**Kick-off: three-level rolling tool cart**

Home mechanics and small garages carry tools to the car in armfuls. We want a cart that holds a job's tools, rolls to the work and parks under the bench afterwards. Plan for 20,000 a year.

**Parking.** It goes in sideways under a bench with 1,300 mm between its legs, 650 mm depth and 850 mm clear height, with tools up to 120 mm high left on the top level. It must therefore move in any direction. The user locks it by foot from the handle end.

**Loads**
- Each level carries 50 kg, spread, with all three loaded at once.
- Each of the two lower levels takes two tool cases side by side, each 420 x 360 mm and 150 mm high. They go in and out from either long side.
- One shallow drawer opens on a long side for 10 kg of hand tools, up to 250 mm long and 40 mm high. All its contents must be in reach. It stays shut while rolling.
- With 10 kg in the fully open drawer and nothing else aboard, the cart must not tip on a level floor.
- Hand tools hang at the ends, in places the user can change without tools: four at a time, 2 kg each.
- A dozen screwdrivers and nut drivers stand ready at one end.
- Someone will lean on the push handle with 250 N.

**Delivery.** It ships flat, with nothing in the box over 130 mm high. The customer builds it with one spanner and one screwdriver. Empty mass should be 28 kg at most.

**Surroundings.** Unheated garage, level concrete, oil and damp. Bare hands reach into it all day.

**Our shop.** We work sheet metal. We have no deep-drawing press, and we don't make running gear.

---

## What the loads come to

Trays carry 150 kg, the drawer 10 kg, the hooks 8 kg, and the cart may weigh 28 kg. Without the 3 kg of drivers in the rack, that is 196 kg, or 49 kg (481 N) a caster when evenly shared. The hard cases are:

- 490 N spread on one tray.
- 481 N on a swivel caster whose wheel stands off its plate's centre.
- 98 N in a drawer that hangs outside the frame.
- 250 N at one end of the handle.

## Footprint: cases against tipping

Two cases need 840 mm. A frame 1,000 mm long leaves 920 mm between the legs, where the cases go in, and 930 mm between the pegboards' feet on the middle tray. Handle and rack bring the length to 1,170 mm.

Depth is settled by the open drawer. Its load sits 213 mm outside the front wheels when they are swung inward: 98 N x 213 mm = 21 Nm, plus the drawer's own weight.

| Frame depth | Tipping | Mass | Verdict |
|---|---|---|---|
| 400 mm | Wheels 35 mm further in: about 23.5 kg x 9.81 x 0.035 m = 8 Nm less margin | About 1.5 kg less in the trays | Too little margin left |
| **470 mm** | About 11 Nm left (estimate) | About 27.5 kg (estimate) | Chosen |
| 570 mm | About 12 Nm more | Over 2 kg more in the trays | Too heavy, and with a pedal turned outward at each side it needs 700 mm under the bench |

The top tray's floor is at 689 mm, so tools 120 mm high pass under the bench. The rim is at 740 mm.

## A frame that ships flat

| Option | Result |
|---|---|
| Welded frame | Stiff, but the box is as big as the cart |
| Flat shelves on posts | Flat, but needs added rims and braces |
| **Folded trays bolted inside four angle legs** | Flat; the tray walls are rim, beam and joint |

Each tray is 997 x 467 x 52 mm in 0.8 mm steel. If the long walls take all the load, each sees 245 N x 960 mm / 8 = 29 Nm. A plain 52 x 0.8 mm strip has 361 mm³ of section, so 82 MPa against a yield of 235. A hem stiffens the free edge and makes it safe to touch.

Legs are 40 x 40 x 1.5 mm angles, 656 mm long. Each tray corner has two M6 bolts through the long side, 30 mm apart one above the other, which resist sway along the cart, and one through the end. The hole pattern is symmetric, so one leg serves all corners. Across the cart, the pegboards brace the upper bay.

## Keeping the casters from bending the floor

Four swivel casters let the cart move sideways. The axle trails 30 mm, which puts 481 N x 30 mm = 14.4 Nm into the plate. A 0.8 mm floor has 9.8 mm³ of section over the plate's 92 mm. Even with the moment split between both sides of the plate, that is about 735 MPa, three times the yield. A 2 mm S355 bearer with a folded rib therefore runs under the tray at each end, across both casters and out to the side walls.

## A drawer that comes right out

A two-member slide needs overlap, so the back of the drawer would stay under the tray. Three-member ball slides, 300 mm long, give 300 mm of stroke and bring out all but 1 mm of the drawer. Their detents are meant to hold it shut.

These slides need 12.7 to 13.5 mm at each side. Supports bolted to the legs by the customer, in 7 mm holes for 6 mm bolts, could use up that 0.8 mm. So two slide carriers and a tie are welded under the top tray in the factory. The tie's 920 mm length sets the spacing. The gap is 13.3 mm bare, and 13.14 mm with 80 µm of powder on both faces.

The carriers run from wall to wall, and their flanges rest on the pegboards.

## Handle, rack and hooks

A handle bracket flanged on to the leg's single end bolt would be pried open: 250 N x 75 mm over a 30 mm heel pulls 625 N, which acts 18 mm from the fold and bends a 55 x 2 mm flange (37 mm³) to some 300 MPa. Flat 2 mm cheeks lapping the leg's side under both bolts work in their own plane, at about 41 MPa through the holes.

The rack is a 1.5 mm angle with seven 20 mm and seven 10 mm holes. Each pegboard has 72 holes of 6.4 mm; hooks of doubled wire use two neighbouring holes, so they can't swing round.

## Materials and processes at 20,000 a year

| Pieces | Material | Process | What it asks of the shape |
|---|---|---|---|
| Trays | S235, 0.8 mm | Pierced and blanked in a die, folded, powder coated | Open, relieved corners; one bend radius |
| Legs | S235, 1.5 mm | Nine holes in one stroke, one bend, coated | Symmetric pattern |
| Bearers | S355, 2 mm | Blanked, rib folded, coated | Rib clear of the caster plates |
| Pegboards | DC01, 0.8 mm | Gang pierced, flanged, coated | Plain margins at the bends |
| Rack, carriers, tie | S235, 1.5 mm | Blanked, one bend, coated | Flanges long enough to fold |
| Handle brackets | S235, 2 mm | Blanked flat, coated after welding | A land for the weld |
| Handle bar | S235 tube, 20 x 1.2 mm | Sawn, drilled, welded, coated | Square ends, a vent |
| Drawer pan and front | DC01, 0.8 mm | Folded, spot welded, coated | Laps that electrodes reach |
| Pull strip | Aluminium 6063-T6 | Extruded, sawn, anodised | Even 1 mm wall |
| Hooks | S235 wire, 3.5 mm | Bent, zinc plated | One bend radius |

**Bought:** ball slides (30 kg a pair); casters with 60 mm wheels (70 kg each, two with tread brakes); 38 M6 x 10 and 22 M6 x 12 bolts; 60 flange nuts; 12 blind rivets.

## Order of assembly

In the factory:
1. Weld the carriers and tie under the top tray, the front to the drawer pan, and the bar between its brackets. Coat everything.
2. Bond on the pull strip. Part the slides and rivet them to the drawer and the carriers.

By the customer:
1. Bolt bearers and casters under the bottom tray, brakes at the handle end.
2. Bolt on the legs, then the middle tray, then the pegboards.
3. Lower in the top tray and bolt it, with the handle and rack under its corner bolts.
4. Square the frame, tighten everything, push in the drawer and hang the hooks.

## Check against the brief

| Target | Verdict |
|---|---|
| 1,300 mm between bench legs | Met: 1,170 mm |
| 650 mm depth | Met: 488 mm with wheels in line, 547 mm with pedals trailing sideways, 600 mm at worst with one turned outward at each side |
| 850 mm clear, 120 mm tools on top | Met: 809 mm |
| Any direction | Met: four swivels |
| Foot lock from the handle | **Missed** after a pull or a sideways move, when the pedals don't reach the handle end. Met only after a push, when they stand 20 mm past the frame. The instructions therefore end every move with a short push from the handle, which swings the pedals out to the user; whether the 130 mm to spare under the bench is enough for it is to be tried. Whoever set the brief has yet to say whether that push will do; if not, a lock worked from the frame must replace the pedals |
| Two cases on each lower level | Met: 920 mm between the legs; the lowest opening, under the drawer, is 183 mm |
| 50 kg a level | To be tested. A 1 mm floor is estimated at 86 MPa and 7 mm of sag in the middle tray, so 0.8 mm gives at most 86 / 0.8² = 134 MPa and 7 / 0.8³ = 14 mm; the bearers see 125 MPa. The test must also show that the top tray, which the tie and carriers stiffen, stays clear of the drawer 11 mm below it |
| Drawer contents | Met: 48 mm deep, 297 mm front to back at the hem, all in reach; 10 kg on slides rated 30 kg a pair |
| Drawer shut while rolling | To be tested |
| No tipping, level floor | Met by estimate: 23.5 kg x 9.81 x 0.17 m = 39 Nm, less 21 Nm for the tools and about 7 Nm for the drawer, leaves 11 Nm. That lets the load's centre lie 112 mm forward of the drawer's middle; to be tested |
| Four hung tools, 2 kg each | Met by calculation: 76 MPa in the wire, which yields at 235 |
| A dozen drivers | Met: 14 |
| 250 N on the handle | Met by calculation: 93 MPa in the bar, 41 MPa in a bracket, about 90 MPa of bearing in the leg, all under the 235 MPa yield. Nor does the empty cart tip: 250 N x 185 mm = 46 Nm against 27.5 kg x 9.81 x 0.39 m = 105 Nm |
| Nothing in the box over 130 mm high | Met: 104 mm, the top tray with its carriers |
| One spanner, one screwdriver | 10 mm and PH3 fit every bolt. Reach to the upper pegboard nuts, in a channel 31 mm wide beside the carrier, is to be tested |
| 28 kg empty | Not shown yet: 26.7 kg of parts + 0.8 kg of powder = 27.5 kg by estimate, without the feet described below; the first cart is to be weighed with them, and any excess taken out of the sheet parts |
| Damp and oil | To be tested: 80 µm powder, zinc or anodising |
| Bare hands | Open: tray and drawer rims are hemmed, but pegboards, legs, handle brackets, rack, carriers, tie and the ends of the drawer front have cut edges, which must be deburred before coating and then felt over |
| 20,000 a year | The processes suit it; press, welding and coating hours are still to be worked out, and it is not costed |
| No deep drawing, no running gear made | Met: sheet is only pierced, blanked and folded; slides and casters are bought |

The trays are 0.8 mm thick because 1 mm ones would weigh 3 kg more and put the cart at 30.5 kg, 2.5 kg over the limit. The thinner steel costs 5 Nm of the tipping margin, and the 16 - 5 = 11 Nm left still holds the cart on a level floor. The parts come to 26.7 kg, and 80 µm of powder on 6.3 m² adds about 0.8 kg. At 27.5 kg, 0.5 kg is left for the feet. That is only 2% on an estimate, so the first cart must be weighed.

With the loaded drawer open and the trays empty, a 3.5 degree slope or 30 N pressed down on the pull tips the cart. The instructions give the 10 kg limit and say to load the bottom tray first. Holding the cart up under a hand that leans on the open drawer is still **missed**: it takes two fixed feet just off the floor on the drawer side, clear of the casters' swing. The cart tilts before they touch, so how low they can hang without catching as it rolls, and how far out they must reach for a hand leaning on the open drawer, within the 650 mm under the bench, has to be worked out and tested.

Weak spots I accept:
- The handle's axis is at 725 mm, low for a tall user.
- The finger gap behind the pull is under 10 mm.
- The 39 x 30 mm peg grid doesn't take stock two-peg hooks.
- Caster bolt heads stand 4.6 mm up in the bottom tray.

The model below has no feet yet, and I won't release it until they are added.

design.py (build123d, millimetres) builds the pieces and their assembly, and ends with product, the parts list, where each made piece names the folder of its shop programs. Its other words: bodies: what moves as one, the first standing still; joins: how the copies of a body hold; joints: a tree, each at 0 in the pose drawn; after: joints that move first; holds_by: the pair that keeps a setting, or hand, or load; stops: copies that meet at the end of a range; rolls: how it runs on the floor; order: each copy with the way it comes from, and how far; show: about six seconds of the product at work; set: formed after fitting; along: threaded on before the wire is fixed; carries: the load of its use; yearly: how many are made in a year; spec: the ratings, loads, sizes and flows of such a product; turn: leaves its place by turning.

FILE: design.py
"""Three-tier rolling tool cart with a drawer, pegboard ends, a push handle and a screwdriver rack."""
from math import copysign, cos, radians, sin, tan

from build123d import *


LENGTH, DEPTH, HEIGHT, CASTER_H = 1000, 470, 740, 80  # length and depth over the legs
TRAY_T, LEG_T, PEG_T, DRAWER_T, BRACKET_T, RACK_T, CARRIER_T, BEARER_T = 0.8, 1.5, 0.8, 0.8, 2, 1.5, 1.5, 2
BEND_R, CORNER_R = 1, 1  # inside radius in thin sheet; least radius on a blank's outline
INSET, HEM = 4, 6  # from a pan's outside to its corner relief; flat of a hem
BOLT_D, BOLT_HOLE = 6, 7  # M6; the coarse ISO 273 hole takes up the bends' scatter and the powder
BOLT_L, LONG_BOLT_L, NUT_H = 10, 12, 6
RIVET_D, RIVET_HOLE = 4, 4.3  # blind rivets; the hole leaves room for the powder

# Trays and legs
TRAY_H, EAR_H = 52, 48  # the ears are the bare ends of the walls, inside the legs
LEG_R, LEG_FACE, LEG_TIP_R = 3, 40, 8
SIDE_BOLT_Z, END_BOLT_Z, BOLT_IN = (10, 40), 25, LEG_FACE / 2  # above a tray's underside; from the corner
HEM_STOP = LEG_FACE + 2  # from the corner to the end of a hem
TRAY_L, TRAY_W = LENGTH - 2 * LEG_T, DEPTH - 2 * LEG_T
BOTTOM_Z, TOP_Z = CASTER_H + BEARER_T, HEIGHT - TRAY_H
MIDDLE_Z, TRAY_PITCH = (BOTTOM_Z + TOP_Z) / 2, (TOP_Z - BOTTOM_Z) / 2
BOLT_X, BOLT_Y = LENGTH / 2 - BOLT_IN, DEPTH / 2 - BOLT_IN
LEG_L, TIERS = 2 * (TRAY_PITCH + END_BOLT_Z), (-TRAY_PITCH, 0, TRAY_PITCH)

# Pegboards and hooks
PEG_W, PEG_H = 400, TRAY_PITCH - TRAY_T - CARRIER_T
PEG_X, PEG_Z = LENGTH / 2 - 7, MIDDLE_Z + TRAY_T  # stands on the middle tray, just inside its hem
PEG_HOLE, PEG_COLUMNS, PEG_ROWS, PEG_ACROSS, PEG_UP, PEG_FIRST = 6.4, 9, 8, 39, 30, 70
PEG_FLANGE, PEG_BOLT_IN, PEG_BOLT_SPAN = 28, 15, 260
PEG_RUNS = [PEG_FLANGE - BEND_R - PEG_T, 90, PEG_H - 2 * (BEND_R + PEG_T), 90, PEG_FLANGE - BEND_R - PEG_T]
HOOK_D, HOOK_R, HOOK_CRANK, HOOK_TAIL = 3.5, 5, 60, 12
# From a tail to the middle of the nose: turn about the wire, bend, straight. Crank, stem, shoulder, arm, tip, nose
HOOK_BENDS = [(0, HOOK_CRANK, 0), (180, HOOK_CRANK, 20), (90, 90, PEG_ACROSS / 2 - 3 * HOOK_R), (90, 90, 24), (-90, 60, 7),
              (-90, 90, 0)]
HOOK_START = (HOOK_R * (1 - cos(radians(HOOK_CRANK))), PEG_ACROSS / 2, HOOK_R * sin(radians(HOOK_CRANK)) + HOOK_TAIL)
HOOK_COLUMNS, HOOK_ROW, HOOK_DROP = (0, 2, 5, 7), 6, 0.3  # each takes the next column too; outside the handle end

# Handle and rack
BRACKET_REACH, BRACKET_TIP_R, BRACKET_TAPER = 75, 13, 14
BRACKET_Z = BOTTOM_Z + LEG_L  # top edge
BAR_D, BAR_WALL, BAR_L = 20, 1.2, DEPTH
VENT_D, VENT_IN = 3, 20  # lets the air out of the welded bar
RACK_L, RACK_W, RACK_H, RACK_CORNER_R, RACK_Z = 454, 82, 38, 6, TOP_Z + 9
RACK_ROWS, RACK_PITCH, RACK_COUNT = ((26, 20), (66, 10)), 62, 7  # a row: distance from the legs, diameter

# Three-member ball slides, 35 x 12.7, with holes on the 32 mm grid
SLIDE_T, SLIDE_SETBACK, SLIDE_Z = 12.7, 1.5, 655
SLIDE_L, SIDE_SPACE = 300, 13.3  # 13.1 once coated; the sprung mounting tabs take 12.7 to 13.5
SLIDE_Y = SLIDE_SETBACK - TRAY_W / 2  # front end
SLIDE_HOLES = [38 + 32 * i for i in (0, 4, 7)]
RAIL_T, RAIL_W, OUTER_H, MIDDLE_H, INNER_H, MIDDLE_BACK = 1.2, 7, 35, 27, 17, 8.7
STAGE, MIDDLE_OUT, INNER_OUT = SLIDE_L / 2, 140, 55  # stroke of each moving member, and how far it stands out
ACCESS_D, ACCESS_HOLES = 10, (125, 178)  # in the middle member, for the riveter's nose
CARRIER_X, CARRIER_L, CARRIER_H, CARRIER_FLANGE = LENGTH / 2 - LEG_FACE, -2 * SLIDE_Y, 52, 35
CARRIER_HOLES = [s * (SLIDE_Y + y) for y in SLIDE_HOLES for s in (-1, 1)]  # serve either hand
CARRIER_BOLT_IN = PEG_X - PEG_BOLT_IN - CARRIER_X
TIE_Y, TIE_H, TIE_FLANGE = SLIDE_Y + SLIDE_L + 6, 40, 22  # behind the shut drawer
OUTER_GRIP, INNER_GRIP = CARRIER_T + SIDE_SPACE - SLIDE_T + RAIL_T, DRAWER_T + RAIL_T

# Drawer
DRAWER_L, DRAWER_H = 2 * (CARRIER_X - SIDE_SPACE), 49
DRAWER_W = SLIDE_L + 1
DRAWER_Y, DRAWER_Z = -TRAY_W / 2 - MIDDLE_OUT - INNER_OUT, 628  # the pan's lower front edge
DRAWER_RIVETS = [(SLIDE_SETBACK + y, SLIDE_Z - DRAWER_Z) for y in SLIDE_HOLES]
LAP, TAB_H = 16, 30  # the front is spot welded to two tabs and an upstand
FRONT_L, FRONT_FLAT, LIP_ANGLE, LIP, TOE_ANGLE, TOE, TOE_RETURN = 906, 47, 140, 14, 40, 5, 14
LIP_RUNS = [FRONT_FLAT / 2, LIP_ANGLE, LIP]  # the top edge leans out and down, for the fingers
TOE_RUNS = [FRONT_FLAT / 2, -TOE_ANGLE, TOE, 90 + TOE_ANGLE, TOE_RETURN]  # the bottom edge is kicked out and folded back
PULL_T, PULL_HOOK, PULL_GAP = 1, 3, 0.2  # the gap on each side of the lip takes the powder and the adhesive

# Swivel plate casters and their bearers
CASTER_X, CASTER_Y, TRAIL, WHEEL_D, WHEEL_W, AXLE_D, AXLE_HEAD = 420, 200, 30, 60, 38, 8, 12
FORK_T, FORK_W, FORK_TOP, FORK_TIP_R, HEAD_D, HEAD_H = 2, 44, 70, 12, 50, 8
FORK_NOSE, FORK_POINT = 40, (TRAIL + 14, 4)  # the cheek's upper corner, and where its edges would meet below the axle
PLATE_L, PLATE_W, PLATE_T, PLATE_R, PLATE_PITCH = 92, 60, 2, 8, (73, 45)
BEARER_L, BEARER_W, BEARER_R, RIB_L, RIB_H, RIB_OUT = 462, 120, 3, 446, 11, 6.5  # the rib reaches the outer bolts
PEDAL_REACH, PEDAL_W, PEDAL_T, BRAKE_THROW = 100, 30, 3, 20  # from the swivel to the pedal's tip
PEDAL_X, PEDAL_Z, SHOE_R, SHOE_ANGLE = 35, 64, 4, 50  # its pivot; where on the wheel its shoe comes down

SIDES = (-1, 1)
CORNERS = [(sx, sy) for sy in SIDES for sx in SIDES]
CASTERS = [(sx * CASTER_X, sy * CASTER_Y) for sx, sy in CORNERS]
BEARER_HOLES = [(sx * PLATE_PITCH[0] / 2, s * CASTER_Y + sy * PLATE_PITCH[1] / 2) for s in SIDES for sx, sy in CORNERS]
CASTER_BOLTS = [(sx * CASTER_X + x, y) for sx in SIDES for x, y in BEARER_HOLES]
PEG_BOLTS = [(sx * (PEG_X - PEG_BOLT_IN), sy * PEG_BOLT_SPAN / 2) for sx, sy in CORNERS]
PEG_HOLES = {(i, j): ((i - (PEG_COLUMNS - 1) / 2) * PEG_ACROSS, PEG_FIRST + j * PEG_UP)
             for i in range(PEG_COLUMNS) for j in range(PEG_ROWS)}
HOOKS = [(PEG_T / 2 - PEG_X, y + PEG_ACROSS / 2, PEG_Z + z) for y, z in (PEG_HOLES[i, HOOK_ROW] for i in HOOK_COLUMNS)]
UPWARD, DOWNWARD = (Align.CENTER, Align.CENTER, Align.MIN), (Align.CENTER, Align.CENTER, Align.MAX)


def folded(start, heading, runs, t, r=BEND_R):
    """Section of a sheet: its middle line runs flat, angle, flat, ... from start; r is the inside radius."""
    with BuildSketch() as section:
        with BuildLine():
            line = PolarLine(start, runs[0], heading)
            for angle, flat in zip(runs[1::2], runs[2::2]):
                bend = JernArc(line @ 1, line % 1, r + t / 2, angle)
                line = PolarLine(bend @ 1, flat, direction=bend % 1)
        trace(line_width=t)
    return section.sketch


def angle_runs(first, second, t, r):
    return [first - r - t, 90, second - r - t]


def angle_section(width, height, t, r):
    """Section of an angle with its outside corner at the origin and its legs along +x and +y."""
    return folded((t / 2, height), -90, angle_runs(height, width, t, r), t, r)


def wall_runs(height, t, hem=False):
    return [INSET - BEND_R - t, 90] + ([height - 2 * (BEND_R + t), 180, HEM] if hem else [height - BEND_R - t])


def wall_section(outside, height, t, hem=False):
    """Section of a pan's wall, from the floor's edge up."""
    return folded((outside - INSET, t / 2), 0, wall_runs(height, t, hem), t)


def blank_corners(piece, t):
    """The corners of a sheet piece's outline: the straight edges that cross its thickness."""
    return piece.edges().filter_by(GeomType.LINE).filter_by(lambda edge: abs(edge.length - t) < 1e-4)


def make_tray(floor_holes=PEG_BOLTS):
    with BuildPart() as tray:
        Box(TRAY_L - 2 * INSET, TRAY_W - 2 * INSET, TRAY_T, align=UPWARD)
        for plane, across, along in ((Plane.YZ, TRAY_W, TRAY_L), (Plane.XZ, TRAY_L, TRAY_W)):
            walls = plane, plane.rotated((0, 0, 180))
            with BuildSketch(*walls):
                add(wall_section(across / 2, EAR_H, TRAY_T))
            extrude(amount=along / 2 - INSET, both=True)
            with BuildSketch(*walls):
                add(wall_section(across / 2, TRAY_H, TRAY_T, hem=True))
            extrude(amount=along / 2 + LEG_T - HEM_STOP, both=True)
        fillet(blank_corners(tray, TRAY_T), CORNER_R)
        with Locations(Plane.XZ), Locations([(sx * BOLT_X, z) for sx in SIDES for z in SIDE_BOLT_Z]):
            Hole(BOLT_HOLE / 2)
        with Locations(Plane.YZ), Locations([(sy * BOLT_Y, END_BOLT_Z) for sy in SIDES]):
            Hole(BOLT_HOLE / 2)
        with Locations(floor_holes):
            Hole(BOLT_HOLE / 2)
    return tray.part


def make_top_tray():
    """The middle tray's pressing, which is welded to the slide carriers and their tie before it is coated."""
    return make_tray()


def make_bottom_tray():
    return make_tray(CASTER_BOLTS)


def make_caster_bearer():
    """Lies between the bottom tray and two caster plates, and takes their load out to the walls"""
    with BuildPart() as bearer:
        with Locations(((BEARER_W - PLATE_L) / 2, 0)):
            Box(BEARER_W, BEARER_L, BEARER_T, align=DOWNWARD)
        with BuildSketch(Plane.XZ.rotated((180, 0, 0))), Locations((-PLATE_L / 2 - RIB_OUT, 0)):
            add(angle_section(RIB_OUT, RIB_H, BEARER_T, BEARER_R))
        extrude(amount=RIB_L / 2, both=True)
        fillet(blank_corners(bearer, BEARER_T), CORNER_R)
        with Locations(BEARER_HOLES):
            Hole(BOLT_HOLE / 2)
    return bearer.part


def make_leg():
    """The same either way up, so one leg serves all four corners."""
    with BuildPart() as leg:
        with BuildSketch():
            add(angle_section(LEG_FACE, LEG_FACE, LEG_T, LEG_R))
        extrude(amount=LEG_L / 2, both=True)
        fillet(blank_corners(leg, LEG_T), LEG_TIP_R)
        with Locations(Plane.XZ), Locations([(BOLT_IN, tier + z - END_BOLT_Z) for tier in TIERS for z in SIDE_BOLT_Z]):
            Hole(BOLT_HOLE / 2)
        with Locations(Plane.YZ), Locations([(BOLT_IN, tier) for tier in TIERS]):
            Hole(BOLT_HOLE / 2)
    return leg.part


def make_pegboard():
    """Its flanges lie on the middle tray's floor and under a slide carrier's flange."""
    with BuildPart() as board:
        with BuildSketch(Plane.XZ):
            add(folded((PEG_FLANGE, PEG_H - PEG_T / 2), 180, PEG_RUNS, PEG_T))
        extrude(amount=PEG_W / 2, both=True)
        fillet(blank_corners(board, PEG_T), CORNER_R)
        with Locations(Plane.YZ), Locations(list(PEG_HOLES.values())):
            Hole(PEG_HOLE / 2)
        with Locations([(PEG_BOLT_IN, sy * PEG_BOLT_SPAN / 2) for sy in SIDES]):
            Hole(BOLT_HOLE / 2)
    return board.part


def make_handle_bracket():
    """A flat cheek, level on top and tapered below. Its tail laps the leg under both side bolts"""
    taper = radians(BRACKET_TAPER)
    tail = BRACKET_TIP_R * (1 + 1 / cos(taper)) + (BRACKET_REACH + LEG_FACE) * tan(taper)
    with BuildPart() as bracket:
        with BuildSketch(Plane.XZ):
            with BuildLine():
                top = Polyline((LEG_FACE, -tail), (LEG_FACE, 0), (-BRACKET_REACH, 0))
                tip = JernArc(top @ 1, (-1, 0), BRACKET_TIP_R, 180 - BRACKET_TAPER)
                Line(tip @ 1, top @ 0)
            make_face()
            fillet(vertices().group_by(Axis.X)[-1], LEG_TIP_R)
            with Locations([(BOLT_IN, TOP_Z + z - BRACKET_Z) for z in SIDE_BOLT_Z]):
                Circle(BOLT_HOLE / 2, mode=Mode.SUBTRACT)
        extrude(amount=BRACKET_T / 2, both=True)
    return bracket.part


def make_handle_bar():
    with BuildPart() as bar:
        with BuildSketch(Plane.XZ):
            Circle(BAR_D / 2)
            Circle(BAR_D / 2 - BAR_WALL, mode=Mode.SUBTRACT)
        extrude(amount=BAR_L / 2, both=True)
        with Locations((0, BAR_L / 2 - VENT_IN)):
            Cylinder(VENT_D / 2, BAR_D, align=DOWNWARD, mode=Mode.SUBTRACT)
    return bar.part


def make_rack():
    with BuildPart() as rack:
        with BuildSketch(Plane.XZ):
            add(angle_section(RACK_W, RACK_H, RACK_T, RACK_T))
        extrude(amount=RACK_L / 2, both=True)
        fillet(blank_corners(rack, RACK_T), RACK_CORNER_R)
        for x, d in RACK_ROWS:
            with Locations((x, 0)), GridLocations(0, RACK_PITCH, 1, RACK_COUNT):
                Hole(d / 2)
        with Locations(Plane.YZ), Locations([(sy * BOLT_Y, TOP_Z + END_BOLT_Z - RACK_Z) for sy in SIDES]):
            Hole(BOLT_HOLE / 2)
    return rack.part


def make_slide_carrier():
    """Spans the top tray from wall to wall; its flange reaches out to the end wall and rests on the pegboard"""
    with BuildPart() as carrier:
        with BuildSketch(Plane.XZ.rotated((180, 0, 0))):
            add(angle_section(CARRIER_FLANGE, CARRIER_H, CARRIER_T, CARRIER_T))
        extrude(amount=CARRIER_L / 2, both=True)
        fillet(blank_corners(carrier, CARRIER_T), CORNER_R)
        with Locations(Plane.YZ), Locations([(y, SLIDE_Z - TOP_Z) for y in CARRIER_HOLES]):
            Hole(RIVET_HOLE / 2)
        with Locations([(CARRIER_BOLT_IN, sy * PEG_BOLT_SPAN / 2) for sy in SIDES]):
            Hole(BOLT_HOLE / 2)
    return carrier.part


def make_carrier_tie():
    """Its blanked length sets the carriers' spacing, and it stiffens the top tray's floor"""
    with BuildPart() as tie:
        with BuildSketch(Plane.YZ.rotated((0, 180, 0))):
            add(angle_section(TIE_FLANGE, TIE_H, CARRIER_T, CARRIER_T))
        extrude(amount=CARRIER_X, both=True)
        fillet(blank_corners(tie, CARRIER_T), CORNER_R)
    return tie.part


def make_drawer_pan():
    with BuildPart() as pan:
        with Locations((0, DRAWER_W / 2)):
            Box(DRAWER_L - 2 * INSET, DRAWER_W - 2 * INSET, DRAWER_T, align=UPWARD)
        with BuildSketch(Plane.XZ.offset(-INSET)):  # side
            add(wall_section(DRAWER_L / 2, DRAWER_H, DRAWER_T, hem=True))
        extrude(amount=2 * INSET - DRAWER_W)
        with BuildSketch(Plane((DRAWER_L / 2, 0, DRAWER_H / 2), x_dir=(0, -1, 0), z_dir=(0, 0, -1))):  # tab
            add(wall_section(0, LAP, DRAWER_T))
        extrude(amount=TAB_H / 2, both=True)
        mirror(about=Plane.YZ)
        with BuildSketch(Plane.YZ):  # back
            add(wall_section(DRAWER_W, DRAWER_H, DRAWER_T, hem=True))
        extrude(amount=DRAWER_L / 2 - INSET, both=True)
        with BuildSketch(Plane.YZ.rotated((0, 0, 180))):  # upstand
            add(wall_section(0, LAP, DRAWER_T))
        extrude(amount=DRAWER_L / 2 - LAP - INSET, both=True)
        fillet(blank_corners(pan, DRAWER_T), CORNER_R)
        with Locations(Plane.YZ), Locations(DRAWER_RIVETS):
            Hole(RIVET_HOLE / 2)
    return pan.part


def make_drawer_front():
    with BuildPart() as front:
        with BuildSketch(Plane.YZ):
            for heading, runs in ((90, LIP_RUNS), (-90, TOE_RUNS)):
                add(folded((-DRAWER_T / 2, FRONT_FLAT / 2), heading, runs, DRAWER_T))
        extrude(amount=FRONT_L / 2, both=True)
        fillet(blank_corners(front, DRAWER_T), CORNER_R)
    return front.part


def make_pull_strip():
    """A J section that covers the front's lip and is pushed on over its edge."""
    fold = BEND_R + DRAWER_T
    fold_end = Vector(-fold, FRONT_FLAT) + Vector(fold + PULL_GAP + PULL_T / 2, 0).rotate(Axis.Z, LIP_ANGLE)
    with BuildPart() as strip:
        with BuildSketch(Plane.YZ):
            add(folded(fold_end, 90 + LIP_ANGLE, [LIP - DRAWER_T / 2, 180, PULL_HOOK], PULL_T, DRAWER_T / 2 + PULL_GAP))
        extrude(amount=FRONT_L / 2, both=True)
    return strip.part


def make_hook():
    """One wire, doubled at the nose. Its ends are cranked through two neighbouring holes, so that it can't turn"""
    start = Plane(HOOK_START, x_dir=(-1, 0, 0), z_dir=(0, 0, -1)).location
    with BuildPart() as hook:
        with BuildLine():
            end = start * Pos(Z=HOOK_TAIL)
            line = Line(start.position, end.position)
            for turn, angle, straight in HOOK_BENDS:
                end *= Rot(Z=turn) * Pos(X=HOOK_R) * Rot(Y=angle) * Pos(X=-HOOK_R)
                line = TangentArc(line @ 1, end.position, tangent=line % 1)
                if straight:
                    end *= Pos(Z=straight)
                    line = Line(line @ 1, end.position)
            mirror(about=Plane.XZ)
        with BuildSketch(start):
            Circle(HOOK_D / 2)
        sweep()
    return hook.part


# Bought parts

def channel(back, reach, height):
    """A member of a slide: its back stands at x = back, and its flanges reach out from there."""
    turn, flange = copysign(90, -reach), abs(reach) - 2 * RAIL_T
    runs = [flange, turn, height - 4 * RAIL_T, turn, flange]
    with BuildPart() as member:
        with BuildSketch(Plane.XZ):
            add(folded((back + reach, (RAIL_T - height) / 2), 90 - turn, runs, RAIL_T, RAIL_T))
        extrude(amount=-SLIDE_L)
    return member.part


def make_outer_rail():
    with BuildPart() as outer:
        add(channel(SLIDE_T, MIDDLE_BACK - RAIL_W - SLIDE_T, OUTER_H))
        with BuildSketch(Plane.XZ), Locations([(MIDDLE_BACK - RAIL_W / 2, s * (OUTER_H + MIDDLE_H) / 4) for s in SIDES]):
            Rectangle(RAIL_W / 2, (OUTER_H - MIDDLE_H) / 2 - 0.4)  # the rows of balls as plain strips
        extrude(amount=-SLIDE_L)
        with BuildSketch(Plane.YZ.offset(SLIDE_T)), Locations([(y, 0) for y in SLIDE_HOLES]):
            Circle(1.5 * RIVET_D)  # the mounting tabs as pads
        extrude(amount=SIDE_SPACE - SLIDE_T)
        with Locations(Plane.YZ), Locations([(y, 0) for y in SLIDE_HOLES]):
            Hole(RIVET_HOLE / 2)
    return outer.part


def make_middle_rail():
    with BuildPart() as middle:
        add(channel(MIDDLE_BACK, -RAIL_W, MIDDLE_H))
        with BuildSketch(Plane.YZ):  # lanced stop, latch window and access holes, all as openings
            Polygon((8, 0), (16, -8), (21, -8), (13, 0), (21, 8), (16, 8), align=None)
            with Locations((62, 0)):
                SlotOverall(34, 7)
                Rectangle(14, 15)
            with Locations([(y, 0) for y in ACCESS_HOLES]):
                Circle(ACCESS_D / 2)
        extrude(amount=SLIDE_T, mode=Mode.SUBTRACT)
    return middle.part


def make_inner_rail():
    with BuildPart() as inner:
        add(channel(0, RAIL_W, INNER_H))
        Box(RAIL_W, RAIL_W, INNER_H - 4 * RAIL_T, align=(Align.MIN, Align.MIN, Align.CENTER))  # front stop
        with Locations((0, SLIDE_HOLES[0] + 13, 0)):
            Box(2 * RAIL_W, 12, 11, mode=Mode.SUBTRACT)  # window beside the front mounting tab
        with Locations(Plane.YZ), Locations([(y, 0) for y in SLIDE_HOLES]):
            Hole(RIVET_HOLE / 2)
    return inner.part

def make_caster_plate():
    with BuildPart() as plate:
        with BuildSketch(Plane.XY.offset(CASTER_H)):
            RectangleRounded(PLATE_L, PLATE_W, PLATE_R)
            with GridLocations(*PLATE_PITCH, 2, 2):
                Circle(BOLT_HOLE / 2, mode=Mode.SUBTRACT)
        extrude(amount=-PLATE_T)
        with Locations((0, 0, FORK_TOP)):  # the pressed ball race as a solid
            Cylinder(HEAD_D / 2 - FORK_T, CASTER_H - FORK_TOP, align=UPWARD)
    return plate.part

def make_caster_fork():
    with BuildPart() as fork:
        with BuildSketch(Plane.XZ):
            Polygon((-HEAD_D / 2, FORK_TOP), (-HEAD_D / 2, FORK_TOP - HEAD_H), FORK_POINT, (FORK_NOSE, FORK_TOP), align=None)
            fillet(vertices().sort_by(Axis.Y)[0], FORK_TIP_R)
        extrude(amount=FORK_W / 2, both=True)
        with Locations((0, 0, FORK_TOP - FORK_T)):
            Box(2 * WHEEL_D, FORK_W - 2 * FORK_T, FORK_TOP, align=DOWNWARD, mode=Mode.SUBTRACT)
        with Locations((0, 0, FORK_TOP)):
            Cylinder(HEAD_D / 2, HEAD_H, align=DOWNWARD)
        with Locations(Plane.XZ), Locations((TRAIL, WHEEL_D / 2)):  # riveted axle
            Cylinder(AXLE_D / 2, FORK_W)
            with Locations([(0, 0, s * (FORK_W + FORK_T) / 2) for s in SIDES]):
                Cylinder(AXLE_HEAD / 2, FORK_T)
    return fork.part


def make_caster_wheel():
    with BuildPart() as wheel:
        with BuildSketch():
            Rectangle(WHEEL_D / 2, WHEEL_W, align=(Align.MIN, Align.CENTER))
            fillet(vertices().group_by(Axis.X)[-1], 5)
            with Locations([(16, s * WHEEL_W / 2) for s in SIDES]):  # dished between hub and rim
                RectangleRounded(15, 10, 3, mode=Mode.SUBTRACT)
        revolve(axis=Axis.Y)
        with Locations(Plane.XZ):
            Hole(AXLE_D / 2 + 0.15)
    return wheel.part


def make_caster_brake():
    """A tread pedal that trails over the wheel and puts its shoe on it; the over-centre catch inside is left out"""
    on_wheel = Vector(TRAIL - PEDAL_X, WHEEL_D / 2 - PEDAL_Z) + Vector(WHEEL_D / 2 + SHOE_R, 0).rotate(Axis.Z, SHOE_ANGLE)
    with BuildPart() as brake:
        Box(PEDAL_REACH - PEDAL_X, PEDAL_W, PEDAL_T, align=(Align.MIN, Align.CENTER, Align.MIN))
        fillet(edges().filter_by(Axis.Z).group_by(Axis.X)[-1], PEDAL_W / 4)
        with Locations(Plane.XZ):
            Cylinder(PEDAL_T, FORK_W - 2 * FORK_T)
            with Locations(on_wheel.rotate(Axis.Z, BRAKE_THROW)):
                Cylinder(SHOE_R, PEDAL_W)
    return brake.part


def make_bolt(length):
    """ISO 7045 pan head with a cross recess."""
    with BuildPart() as bolt:
        Cylinder(BOLT_D, 4.6, align=UPWARD)
        fillet(edges().sort_by(Axis.Z)[-1], 3.5)
        with BuildSketch(faces().sort_by(Axis.Z)[-1]), PolarLocations(0, 2, angular_range=180):
            Rectangle(6, 1.2)
        extrude(amount=-2.5, mode=Mode.SUBTRACT)
        Cylinder(BOLT_D / 2, length, align=DOWNWARD)
    return bolt.part


def make_nut():
    """DIN 6923 flange nut, without the serrations that lock it"""
    with BuildPart() as nut:
        Cylinder(7.1, 1.2, align=UPWARD)
        with BuildSketch():
            RegularPolygon(5, 6, major_radius=False)
        extrude(amount=NUT_H)
        Hole(BOLT_D / 2)
    return nut.part


def make_rivet(grip):
    """Blind rivet as set: its low head lies in the rail, and its bulb swells behind the sheet."""
    head, bulb = 1.2, 3
    with BuildPart() as rivet:
        Cylinder(RIVET_D, head, align=UPWARD)
        fillet(edges().sort_by(Axis.Z)[-1], 1)
        Cylinder(RIVET_D / 2, grip, align=DOWNWARD)
        with Locations((0, 0, -grip)):
            Cylinder(0.7 * RIVET_D, bulb, align=DOWNWARD)
        fillet(edges().sort_by(Axis.Z)[0], 1.5)
        Hole(RIVET_D / 4, grip)
    return rivet.part


def side_bolts(z, ends=SIDES, extra=0):
    """extra: the thickness of what the bolts also hold outside the legs."""
    return [((sx * BOLT_X, sy * (DEPTH / 2 + extra), z + up), (0, sy, 0), extra + LEG_T + TRAY_T)
            for sy in SIDES for sx in ends for up in SIDE_BOLT_Z]


def end_bolts(z, ends=SIDES, extra=0):
    return [((sx * (LENGTH / 2 + extra), sy * BOLT_Y, z + END_BOLT_Z), (sx, 0, 0), extra + LEG_T + TRAY_T)
            for sx in ends for sy in SIDES]


# Bolted joints by stage of assembly: the seat of the head, the way it faces, the grip
BOLTED = {
    "casters": [((x, y, BOTTOM_Z + TRAY_T), (0, 0, 1), TRAY_T + BEARER_T + PLATE_T) for x, y in CASTER_BOLTS],
    "bottom": side_bolts(BOTTOM_Z) + end_bolts(BOTTOM_Z),
    "middle": side_bolts(MIDDLE_Z) + end_bolts(MIDDLE_Z),
    "pegboards": [((x, y, MIDDLE_Z), (0, 0, -1), TRAY_T + PEG_T) for x, y in PEG_BOLTS],
    "top": side_bolts(TOP_Z, [1]) + end_bolts(TOP_Z, [-1])
           + [((x, y, TOP_Z + TRAY_T), (0, 0, 1), TRAY_T + CARRIER_T + PEG_T) for x, y in PEG_BOLTS],
    "handle and rack": side_bolts(TOP_Z, [-1], BRACKET_T) + end_bolts(TOP_Z, [1], RACK_T),
}
BOLTS = [joint for stage in BOLTED.values() for joint in stage]
SHORT = [(at, way, grip) for at, way, grip in BOLTS if grip + NUT_H + 0.5 < BOLT_L]  # 0.5 for six coats of powder
LONG = [joint for joint in BOLTS if joint not in SHORT]
AXLES = [(x + TRAIL, y, WHEEL_D / 2) for x, y in CASTERS]
BRAKED = (1, 3)  # the casters at the handle end
PEDALS = [Vector(CASTERS[n - 1]) + (PEDAL_X, 0, PEDAL_Z) for n in BRAKED]


def seat(at, way):
    return Plane(at, z_dir=way).location


def slides(out):
    """The left and right place of a slide's member that stands out by so much."""
    return [Location((sx * DRAWER_L / 2, SLIDE_Y - out, SLIDE_Z), (0, 90 - 90 * sx, 0)) for sx in SIDES]


if __name__ == "__main__":
    bracket, leg, pegboard, carrier, hook = make_handle_bracket(), make_leg(), make_pegboard(), make_slide_carrier(), make_hook()
    outer, middle, inner = make_outer_rail(), make_middle_rail(), make_inner_rail()
    plate, fork, wheel, brake = make_caster_plate(), make_caster_fork(), make_caster_wheel(), make_caster_brake()
    bearer, bolt, long_bolt, nut = make_caster_bearer(), make_bolt(BOLT_L), make_bolt(LONG_BOLT_L), make_nut()
    carrier_rivet, drawer_rivet = make_rivet(OUTER_GRIP), make_rivet(INNER_GRIP)
    drawer = Location((0, DRAWER_Y, DRAWER_Z))
    assembly = Compound(children=[
        Location((0, 0, BOTTOM_Z)) * make_bottom_tray(),  # Bottom tray-1
        Location((0, 0, MIDDLE_Z)) * make_tray(),  # Tray-1
        Location((0, 0, TOP_Z)) * make_top_tray(),  # Top tray-1
        *[Location((sx * CASTER_X, 0, BOTTOM_Z), 90 - 90 * sx) * bearer for sx in SIDES],  # Caster bearer
        *[Location((sx * LENGTH / 2, sy * DEPTH / 2, BOTTOM_Z + LEG_L / 2), (90 + 90 * sy, 90 + 90 * sx, 0)) * leg
          for sx, sy in CORNERS],  # Leg
        *[Location((sx * PEG_X, 0, PEG_Z), 90 + 90 * sx) * pegboard for sx in SIDES],  # Pegboard
        *[Location((-LENGTH / 2, sy * (DEPTH + BRACKET_T) / 2, BRACKET_Z)) * bracket for sy in SIDES],  # Handle bracket
        Location((-LENGTH / 2 - BRACKET_REACH, 0, BRACKET_Z - BRACKET_TIP_R)) * make_handle_bar(),  # Handle bar-1
        Location((LENGTH / 2, 0, RACK_Z)) * make_rack(),  # Rack-1
        *[Location((sx * CARRIER_X, 0, TOP_Z), 90 - 90 * sx) * carrier for sx in SIDES],  # Slide carrier
        Location((0, TIE_Y, TOP_Z)) * make_carrier_tie(),  # Carrier tie-1
        drawer * make_drawer_pan(),  # Drawer pan-1
        drawer * make_drawer_front(),  # Drawer front-1
        drawer * make_pull_strip(),  # Pull strip-1
        *[Location((x, y, z - HOOK_DROP)) * hook for x, y, z in HOOKS],  # Hook
        *[place * outer for place in slides(0)],  # Outer rail
        *[place * middle for place in slides(MIDDLE_OUT)],  # Middle rail
        *[place * inner for place in slides(MIDDLE_OUT + INNER_OUT)],  # Inner rail
        *[place * seat((SLIDE_T - RAIL_T, y, 0), (-1, 0, 0)) * carrier_rivet
          for place in slides(0) for y in SLIDE_HOLES],  # Carrier rivet
        *[place * seat((RAIL_T, y, 0), (1, 0, 0)) * drawer_rivet
          for place in slides(MIDDLE_OUT + INNER_OUT) for y in SLIDE_HOLES],  # Drawer rivet
        *[Location(at) * plate for at in CASTERS],  # Caster plate
        *[Location(at) * fork for at in CASTERS],  # Caster fork
        *[Location(at) * wheel for at in AXLES],  # Caster wheel
        *[Location(at) * brake for at in PEDALS],  # Caster brake
        *[seat(at, way) * bolt for at, way, grip in SHORT],  # Bolt
        *[seat(at, way) * long_bolt for at, way, grip in LONG],  # Long bolt
        *[seat(at, way) * Location((0, 0, -grip), (180, 0, 0)) * nut for at, way, grip in BOLTS],  # Nut
    ])


def copies(name, count, first=1):
    return [f"{name}-{n}" for n in range(first, first + count)]


def coated(folder, material="mild steel S235"):
    return {"folder": folder, "material": material, "finish": "#3c3f45 paint"}


def bought(name, finish="zinc steel", material="steel"):
    return {"bought": name, "finish": finish, "material": material}


def bolting(stage):
    """Steps that push a stage's bolts in and run their nuts on."""
    for joint in BOLTED[stage]:
        (x, y, _), out = joint[0], Vector(joint[1])
        name = f"Bolt-{SHORT.index(joint) + 1}" if joint in SHORT else f"Long bolt-{LONG.index(joint) + 1}"
        bolt, nut = {"put": [name], "path": [out * 15]}, {"put": [f"Nut-{BOLTS.index(joint) + 1}"], "path": [-out * 15]}
        if stage == "casters":  # the nut is held in between fork and plate, and the bolt is driven into it
            yield {**nut, "path": [(0, copysign(PLATE_W, y - copysign(CASTER_Y, y)), 0), -out * CASTER_H]}
            yield {**bolt, "path": [out * 2 * TRAY_H]}
            continue
        if out.Z:  # a nut on a floor is brought in over the rim, from the back of the cart
            nut["path"] = [-out * 100, (-copysign(100, x), 0, 0), (0, DEPTH, 0)]
        yield from (bolt, nut)


def riveting(name, outward):
    """Steps that set three rivets in each slide, from outside (1) or from inside (-1)."""
    return [{"put": copies(name, 3, first), "from": [sx * outward, 0, 0], "travel": 15} for first, sx in zip((1, 4), SIDES)]


def drawn_out(middle, inner):
    return {"rail 1": middle - MIDDLE_OUT, "rail 2": middle - MIDDLE_OUT, "drawer": inner - INNER_OUT}


SLIDE = "three-member ball slide 35 x 12.7 x 300 with hold-in detent and release lever, 30 kg a pair"
CASTER = "swivel plate caster 60 mm, 70 kg, holes 73 x 45; set of four, two with a tread brake"
product = {
    "name": "Three-tier rolling tool cart",
    "yearly": 20000,
    "pieces": {
        "Bottom tray": coated("bottom_tray"),
        "Tray": coated("tray"),
        "Top tray": coated("top_tray"),
        "Caster bearer": coated("caster_bearer", "structural steel S355"),
        "Leg": coated("leg"),
        "Pegboard": coated("pegboard", "steel DC01"),
        "Handle bracket": coated("handle_bracket"),
        "Handle bar": coated("handle_bar"),
        "Rack": coated("rack"),
        "Slide carrier": coated("slide_carrier"),
        "Carrier tie": coated("carrier_tie"),
        "Drawer pan": coated("drawer_pan", "steel DC01"),
        "Drawer front": coated("drawer_front", "steel DC01"),
        "Pull strip": {"folder": "pull_strip", "material": "aluminium 6063-T6", "finish": "aluminium"},
        "Hook": {"folder": "hook", "material": "mild steel S235", "finish": "zinc steel"},
        "Outer rail": bought(SLIDE),
        "Middle rail": bought(SLIDE),
        "Inner rail": bought(SLIDE),
        "Carrier rivet": {**bought("blind rivet ISO 15979 4 x 8"), "set": True},
        "Drawer rivet": {**bought("blind rivet ISO 15979 4 x 6"), "set": True},
        "Caster plate": bought(CASTER),
        "Caster fork": bought(CASTER),
        "Caster wheel": bought(CASTER, "black plastic", "PP"),
        "Caster brake": bought(CASTER, "black plastic", "PA6"),
        "Bolt": {"bought": "ISO7045 M6x10", "finish": "zinc steel"},
        "Long bolt": {"bought": "ISO7045 M6x12", "finish": "zinc steel"},
        "Nut": {**bought("DIN 6923 serrated flange nut M6"),
                "threads": [{"male": False, "d": BOLT_D, "pitch": 1, "from": [0, 0, 0], "to": [0, 0, NUT_H]}]},
    },
    "bodies": {
        "frame": [],
        "drawer": ["Drawer pan-1", "Drawer front-1", "Pull strip-1", *copies("Inner rail", 2), *copies("Drawer rivet", 6)],
        **{f"middle rail {n}": [f"Middle rail-{n}"] for n in (1, 2)},
        **{f"{part} {n}": [f"Caster {part}-{n}"] for part in ("fork", "wheel") for n in (1, 2, 3, 4)},
        **{f"brake {n}": [f"Caster brake-{n}"] for n in (1, 2)},
    },
    "joins": [
        *[[bracket, "Handle bar-1", "weld"] for bracket in copies("Handle bracket", 2)],  # MIG, all round
        *[[angle, "Top tray-1", "weld"] for angle in ("Carrier tie-1", *copies("Slide carrier", 2))],  # spot welds
        *[[carrier, "Carrier tie-1", "weld"] for carrier in copies("Slide carrier", 2)],  # MIG, on the side away from the slides
        ["Drawer front-1", "Drawer pan-1", "weld"],  # spot welds
        ["Pull strip-1", "Drawer front-1", "glue"],  # acrylic adhesive in the J; the fingers press its hook against the lip
        *[[hook, "Pegboard-1", "rests"] for hook in copies("Hook", 4)],  # hung by both cranks, with the tails behind the sheet
    ],
    "joints": [
        # The slides' detents hold the drawer only when it is shut; elsewhere it stands by their friction
        {"name": "rail 1", "type": "slide", "on": "frame", "moves": "middle rail 1", "at": [-CARRIER_X, SLIDE_Y, SLIDE_Z],
         "axis": [0, -1, 0], "range": [-MIDDLE_OUT, STAGE - MIDDLE_OUT], "holds_by": ["Middle rail-1", "Outer rail-1"]},
        {"name": "rail 2", "type": "slide", "on": "frame", "moves": "middle rail 2", "at": [CARRIER_X, SLIDE_Y, SLIDE_Z],
         "axis": [0, -1, 0], "range": [-MIDDLE_OUT, STAGE - MIDDLE_OUT], "holds_by": ["Middle rail-2", "Outer rail-2"],
         "after": {"rail 1": -MIDDLE_OUT}},  # the drawer shuts only when both middle rails are home
        {"name": "drawer", "type": "slide", "on": "middle rail 2", "moves": "drawer", "at": [0, SLIDE_Y, SLIDE_Z],
         "axis": [0, -1, 0], "range": [-INNER_OUT, STAGE - INNER_OUT], "holds_by": ["Inner rail-2", "Middle rail-2"]},
        *[{"name": f"swivel {n}", "type": "hinge", "on": "frame", "moves": f"fork {n}", "at": [x, y, FORK_TOP], "axis": [0, 0, 1]}
          for n, (x, y) in enumerate(CASTERS, 1)],
        *[{"name": f"wheel {n}", "type": "hinge", "on": f"fork {n}", "moves": f"wheel {n}", "at": at, "axis": [0, 1, 0]}
          for n, at in enumerate(AXLES, 1)],
        *[{"name": f"brake {n}", "type": "hinge", "on": f"fork {k}", "moves": f"brake {n}", "at": PEDALS[n - 1],
           "axis": [0, 1, 0], "range": [0, BRAKE_THROW], "holds_by": [f"Caster brake-{n}", f"Caster fork-{k}"]}
          for n, k in enumerate(BRAKED, 1)],
    ],
    "stops": [{"joint": f"brake {n}", "at": BRAKE_THROW, "between": [f"Caster brake-{n}", f"Caster wheel-{k}"]}
              for n, k in enumerate(BRAKED, 1)],
    "rolls": {"along": [-1, 0, 0], "wheels": [[f"wheel {n}", f"Caster wheel-{n}"] for n in (1, 2, 3, 4)]},
    "order": [
        # Each weldment is coated before anything is fitted to it. The slides are parted at their levers for riveting
        {"group": "drawer", "steps": [
            {"put": ["Drawer pan-1"]},
            {"put": ["Drawer front-1"], "from": [0, -1, 0], "travel": 30},
            {"put": ["Pull strip-1"], "from": Vector(0, 0, 1).rotate(Axis.X, LIP_ANGLE), "travel": 2 * LIP},
            *[{"put": [f"Inner rail-{n}"], "from": [sx, 0, 0], "travel": 30} for n, sx in enumerate(SIDES, 1)],
            *riveting("Drawer rivet", 1)]},
        # For welding, the carriers' webs are clamped on the tie's ends and, at the front, on a gauge of the same length
        {"group": "top", "steps": [
            {"put": ["Top tray-1"]},
            {"put": ["Carrier tie-1"], "from": [0, 0, -1], "travel": 30},
            {"put": copies("Slide carrier", 2), "from": [0, 0, -1], "travel": 60},
            *[{"put": [f"Outer rail-{n}", f"Middle rail-{n}"], "from": [-sx, 0, 0], "travel": 30} for n, sx in enumerate(SIDES, 1)],
            *riveting("Carrier rivet", -1)]},
        {"group": "handle", "steps": [
            {"put": ["Handle bar-1"]},
            *[{"put": [f"Handle bracket-{n}"], "from": [0, sy, 0], "travel": 30} for n, sy in enumerate(SIDES, 1)]]},
        {"put": ["Bottom tray-1"]},
        {"put": copies("Caster bearer", 2), "from": [0, 0, -1], "travel": 30},
        *[{"put": [f"Caster {part}-{n}" for part in ("plate", "fork", "wheel")]
           + [f"Caster brake-{i}" for i, k in enumerate(BRAKED, 1) if k == n], "from": [0, 0, -1], "travel": 30}
          for n in (1, 2, 3, 4)],
        *bolting("casters"),
        *[{"put": [f"Leg-{n}"], "from": [sx, sy, 0], "travel": 60} for n, (sx, sy) in enumerate(CORNERS, 1)],
        *bolting("bottom"),
        {"put": ["Tray-1"], "from": [0, 0, 1], "travel": HEIGHT - MIDDLE_Z},
        *bolting("middle"),
        {"put": copies("Pegboard", 2), "from": [0, 0, 1], "travel": HEIGHT - MIDDLE_Z},
        *bolting("pegboards"),
        {"put": ["@top"], "from": [0, 0, 1], "travel": 140},
        *bolting("top"),
        {"put": ["@handle"], "from": [-1, 0, 0], "travel": 2 * LEG_FACE},
        {"put": ["Rack-1"], "from": [1, 0, 0], "travel": 30},
        *bolting("handle and rack"),
        {"put": ["@drawer"], "from": [0, -1, 0], "travel": SLIDE_L},
        *[{"put": [f"Hook-{n}"], "turn": {"at": at, "axis": [0, 1, 0], "angle": HOOK_CRANK},
           "path": [(-HOOK_R, 0, 0), Vector(0, 0, -2 * HOOK_TAIL).rotate(Axis.Y, HOOK_CRANK), (-30, 0, 0)]}
          for n, at in enumerate(HOOKS, 1)],
    ],
    "show": [
        {"move": drawn_out(0, 0), "seconds": 1},
        {"move": {"roll": 300}, "seconds": 1.5},
        {"move": {"brake 1": BRAKE_THROW, "brake 2": BRAKE_THROW}, "seconds": 0.5},
        {"move": drawn_out(STAGE, STAGE), "seconds": 2},
        {"move": drawn_out(MIDDLE_OUT, INNER_OUT), "seconds": 1},
    ],
    # 150 kg on the trays, 10 kg in the drawer, 2 kg on a hook
    "carries": [*[{"on": [tray], "newtons": 490} for tray in ("Bottom tray-1", "Tray-1", "Top tray-1")],
                {"on": ["Drawer pan-1"], "newtons": 100}, {"on": ["Hook-1"], "newtons": 20}],
    "spec": {"size": [LENGTH + BRACKET_REACH + BRACKET_TIP_R + RACK_W, None, HEIGHT],
             "loads": [{"on": "Handle bar-1", "newtons": 250, "way": [0, 0, -1]}]},
}
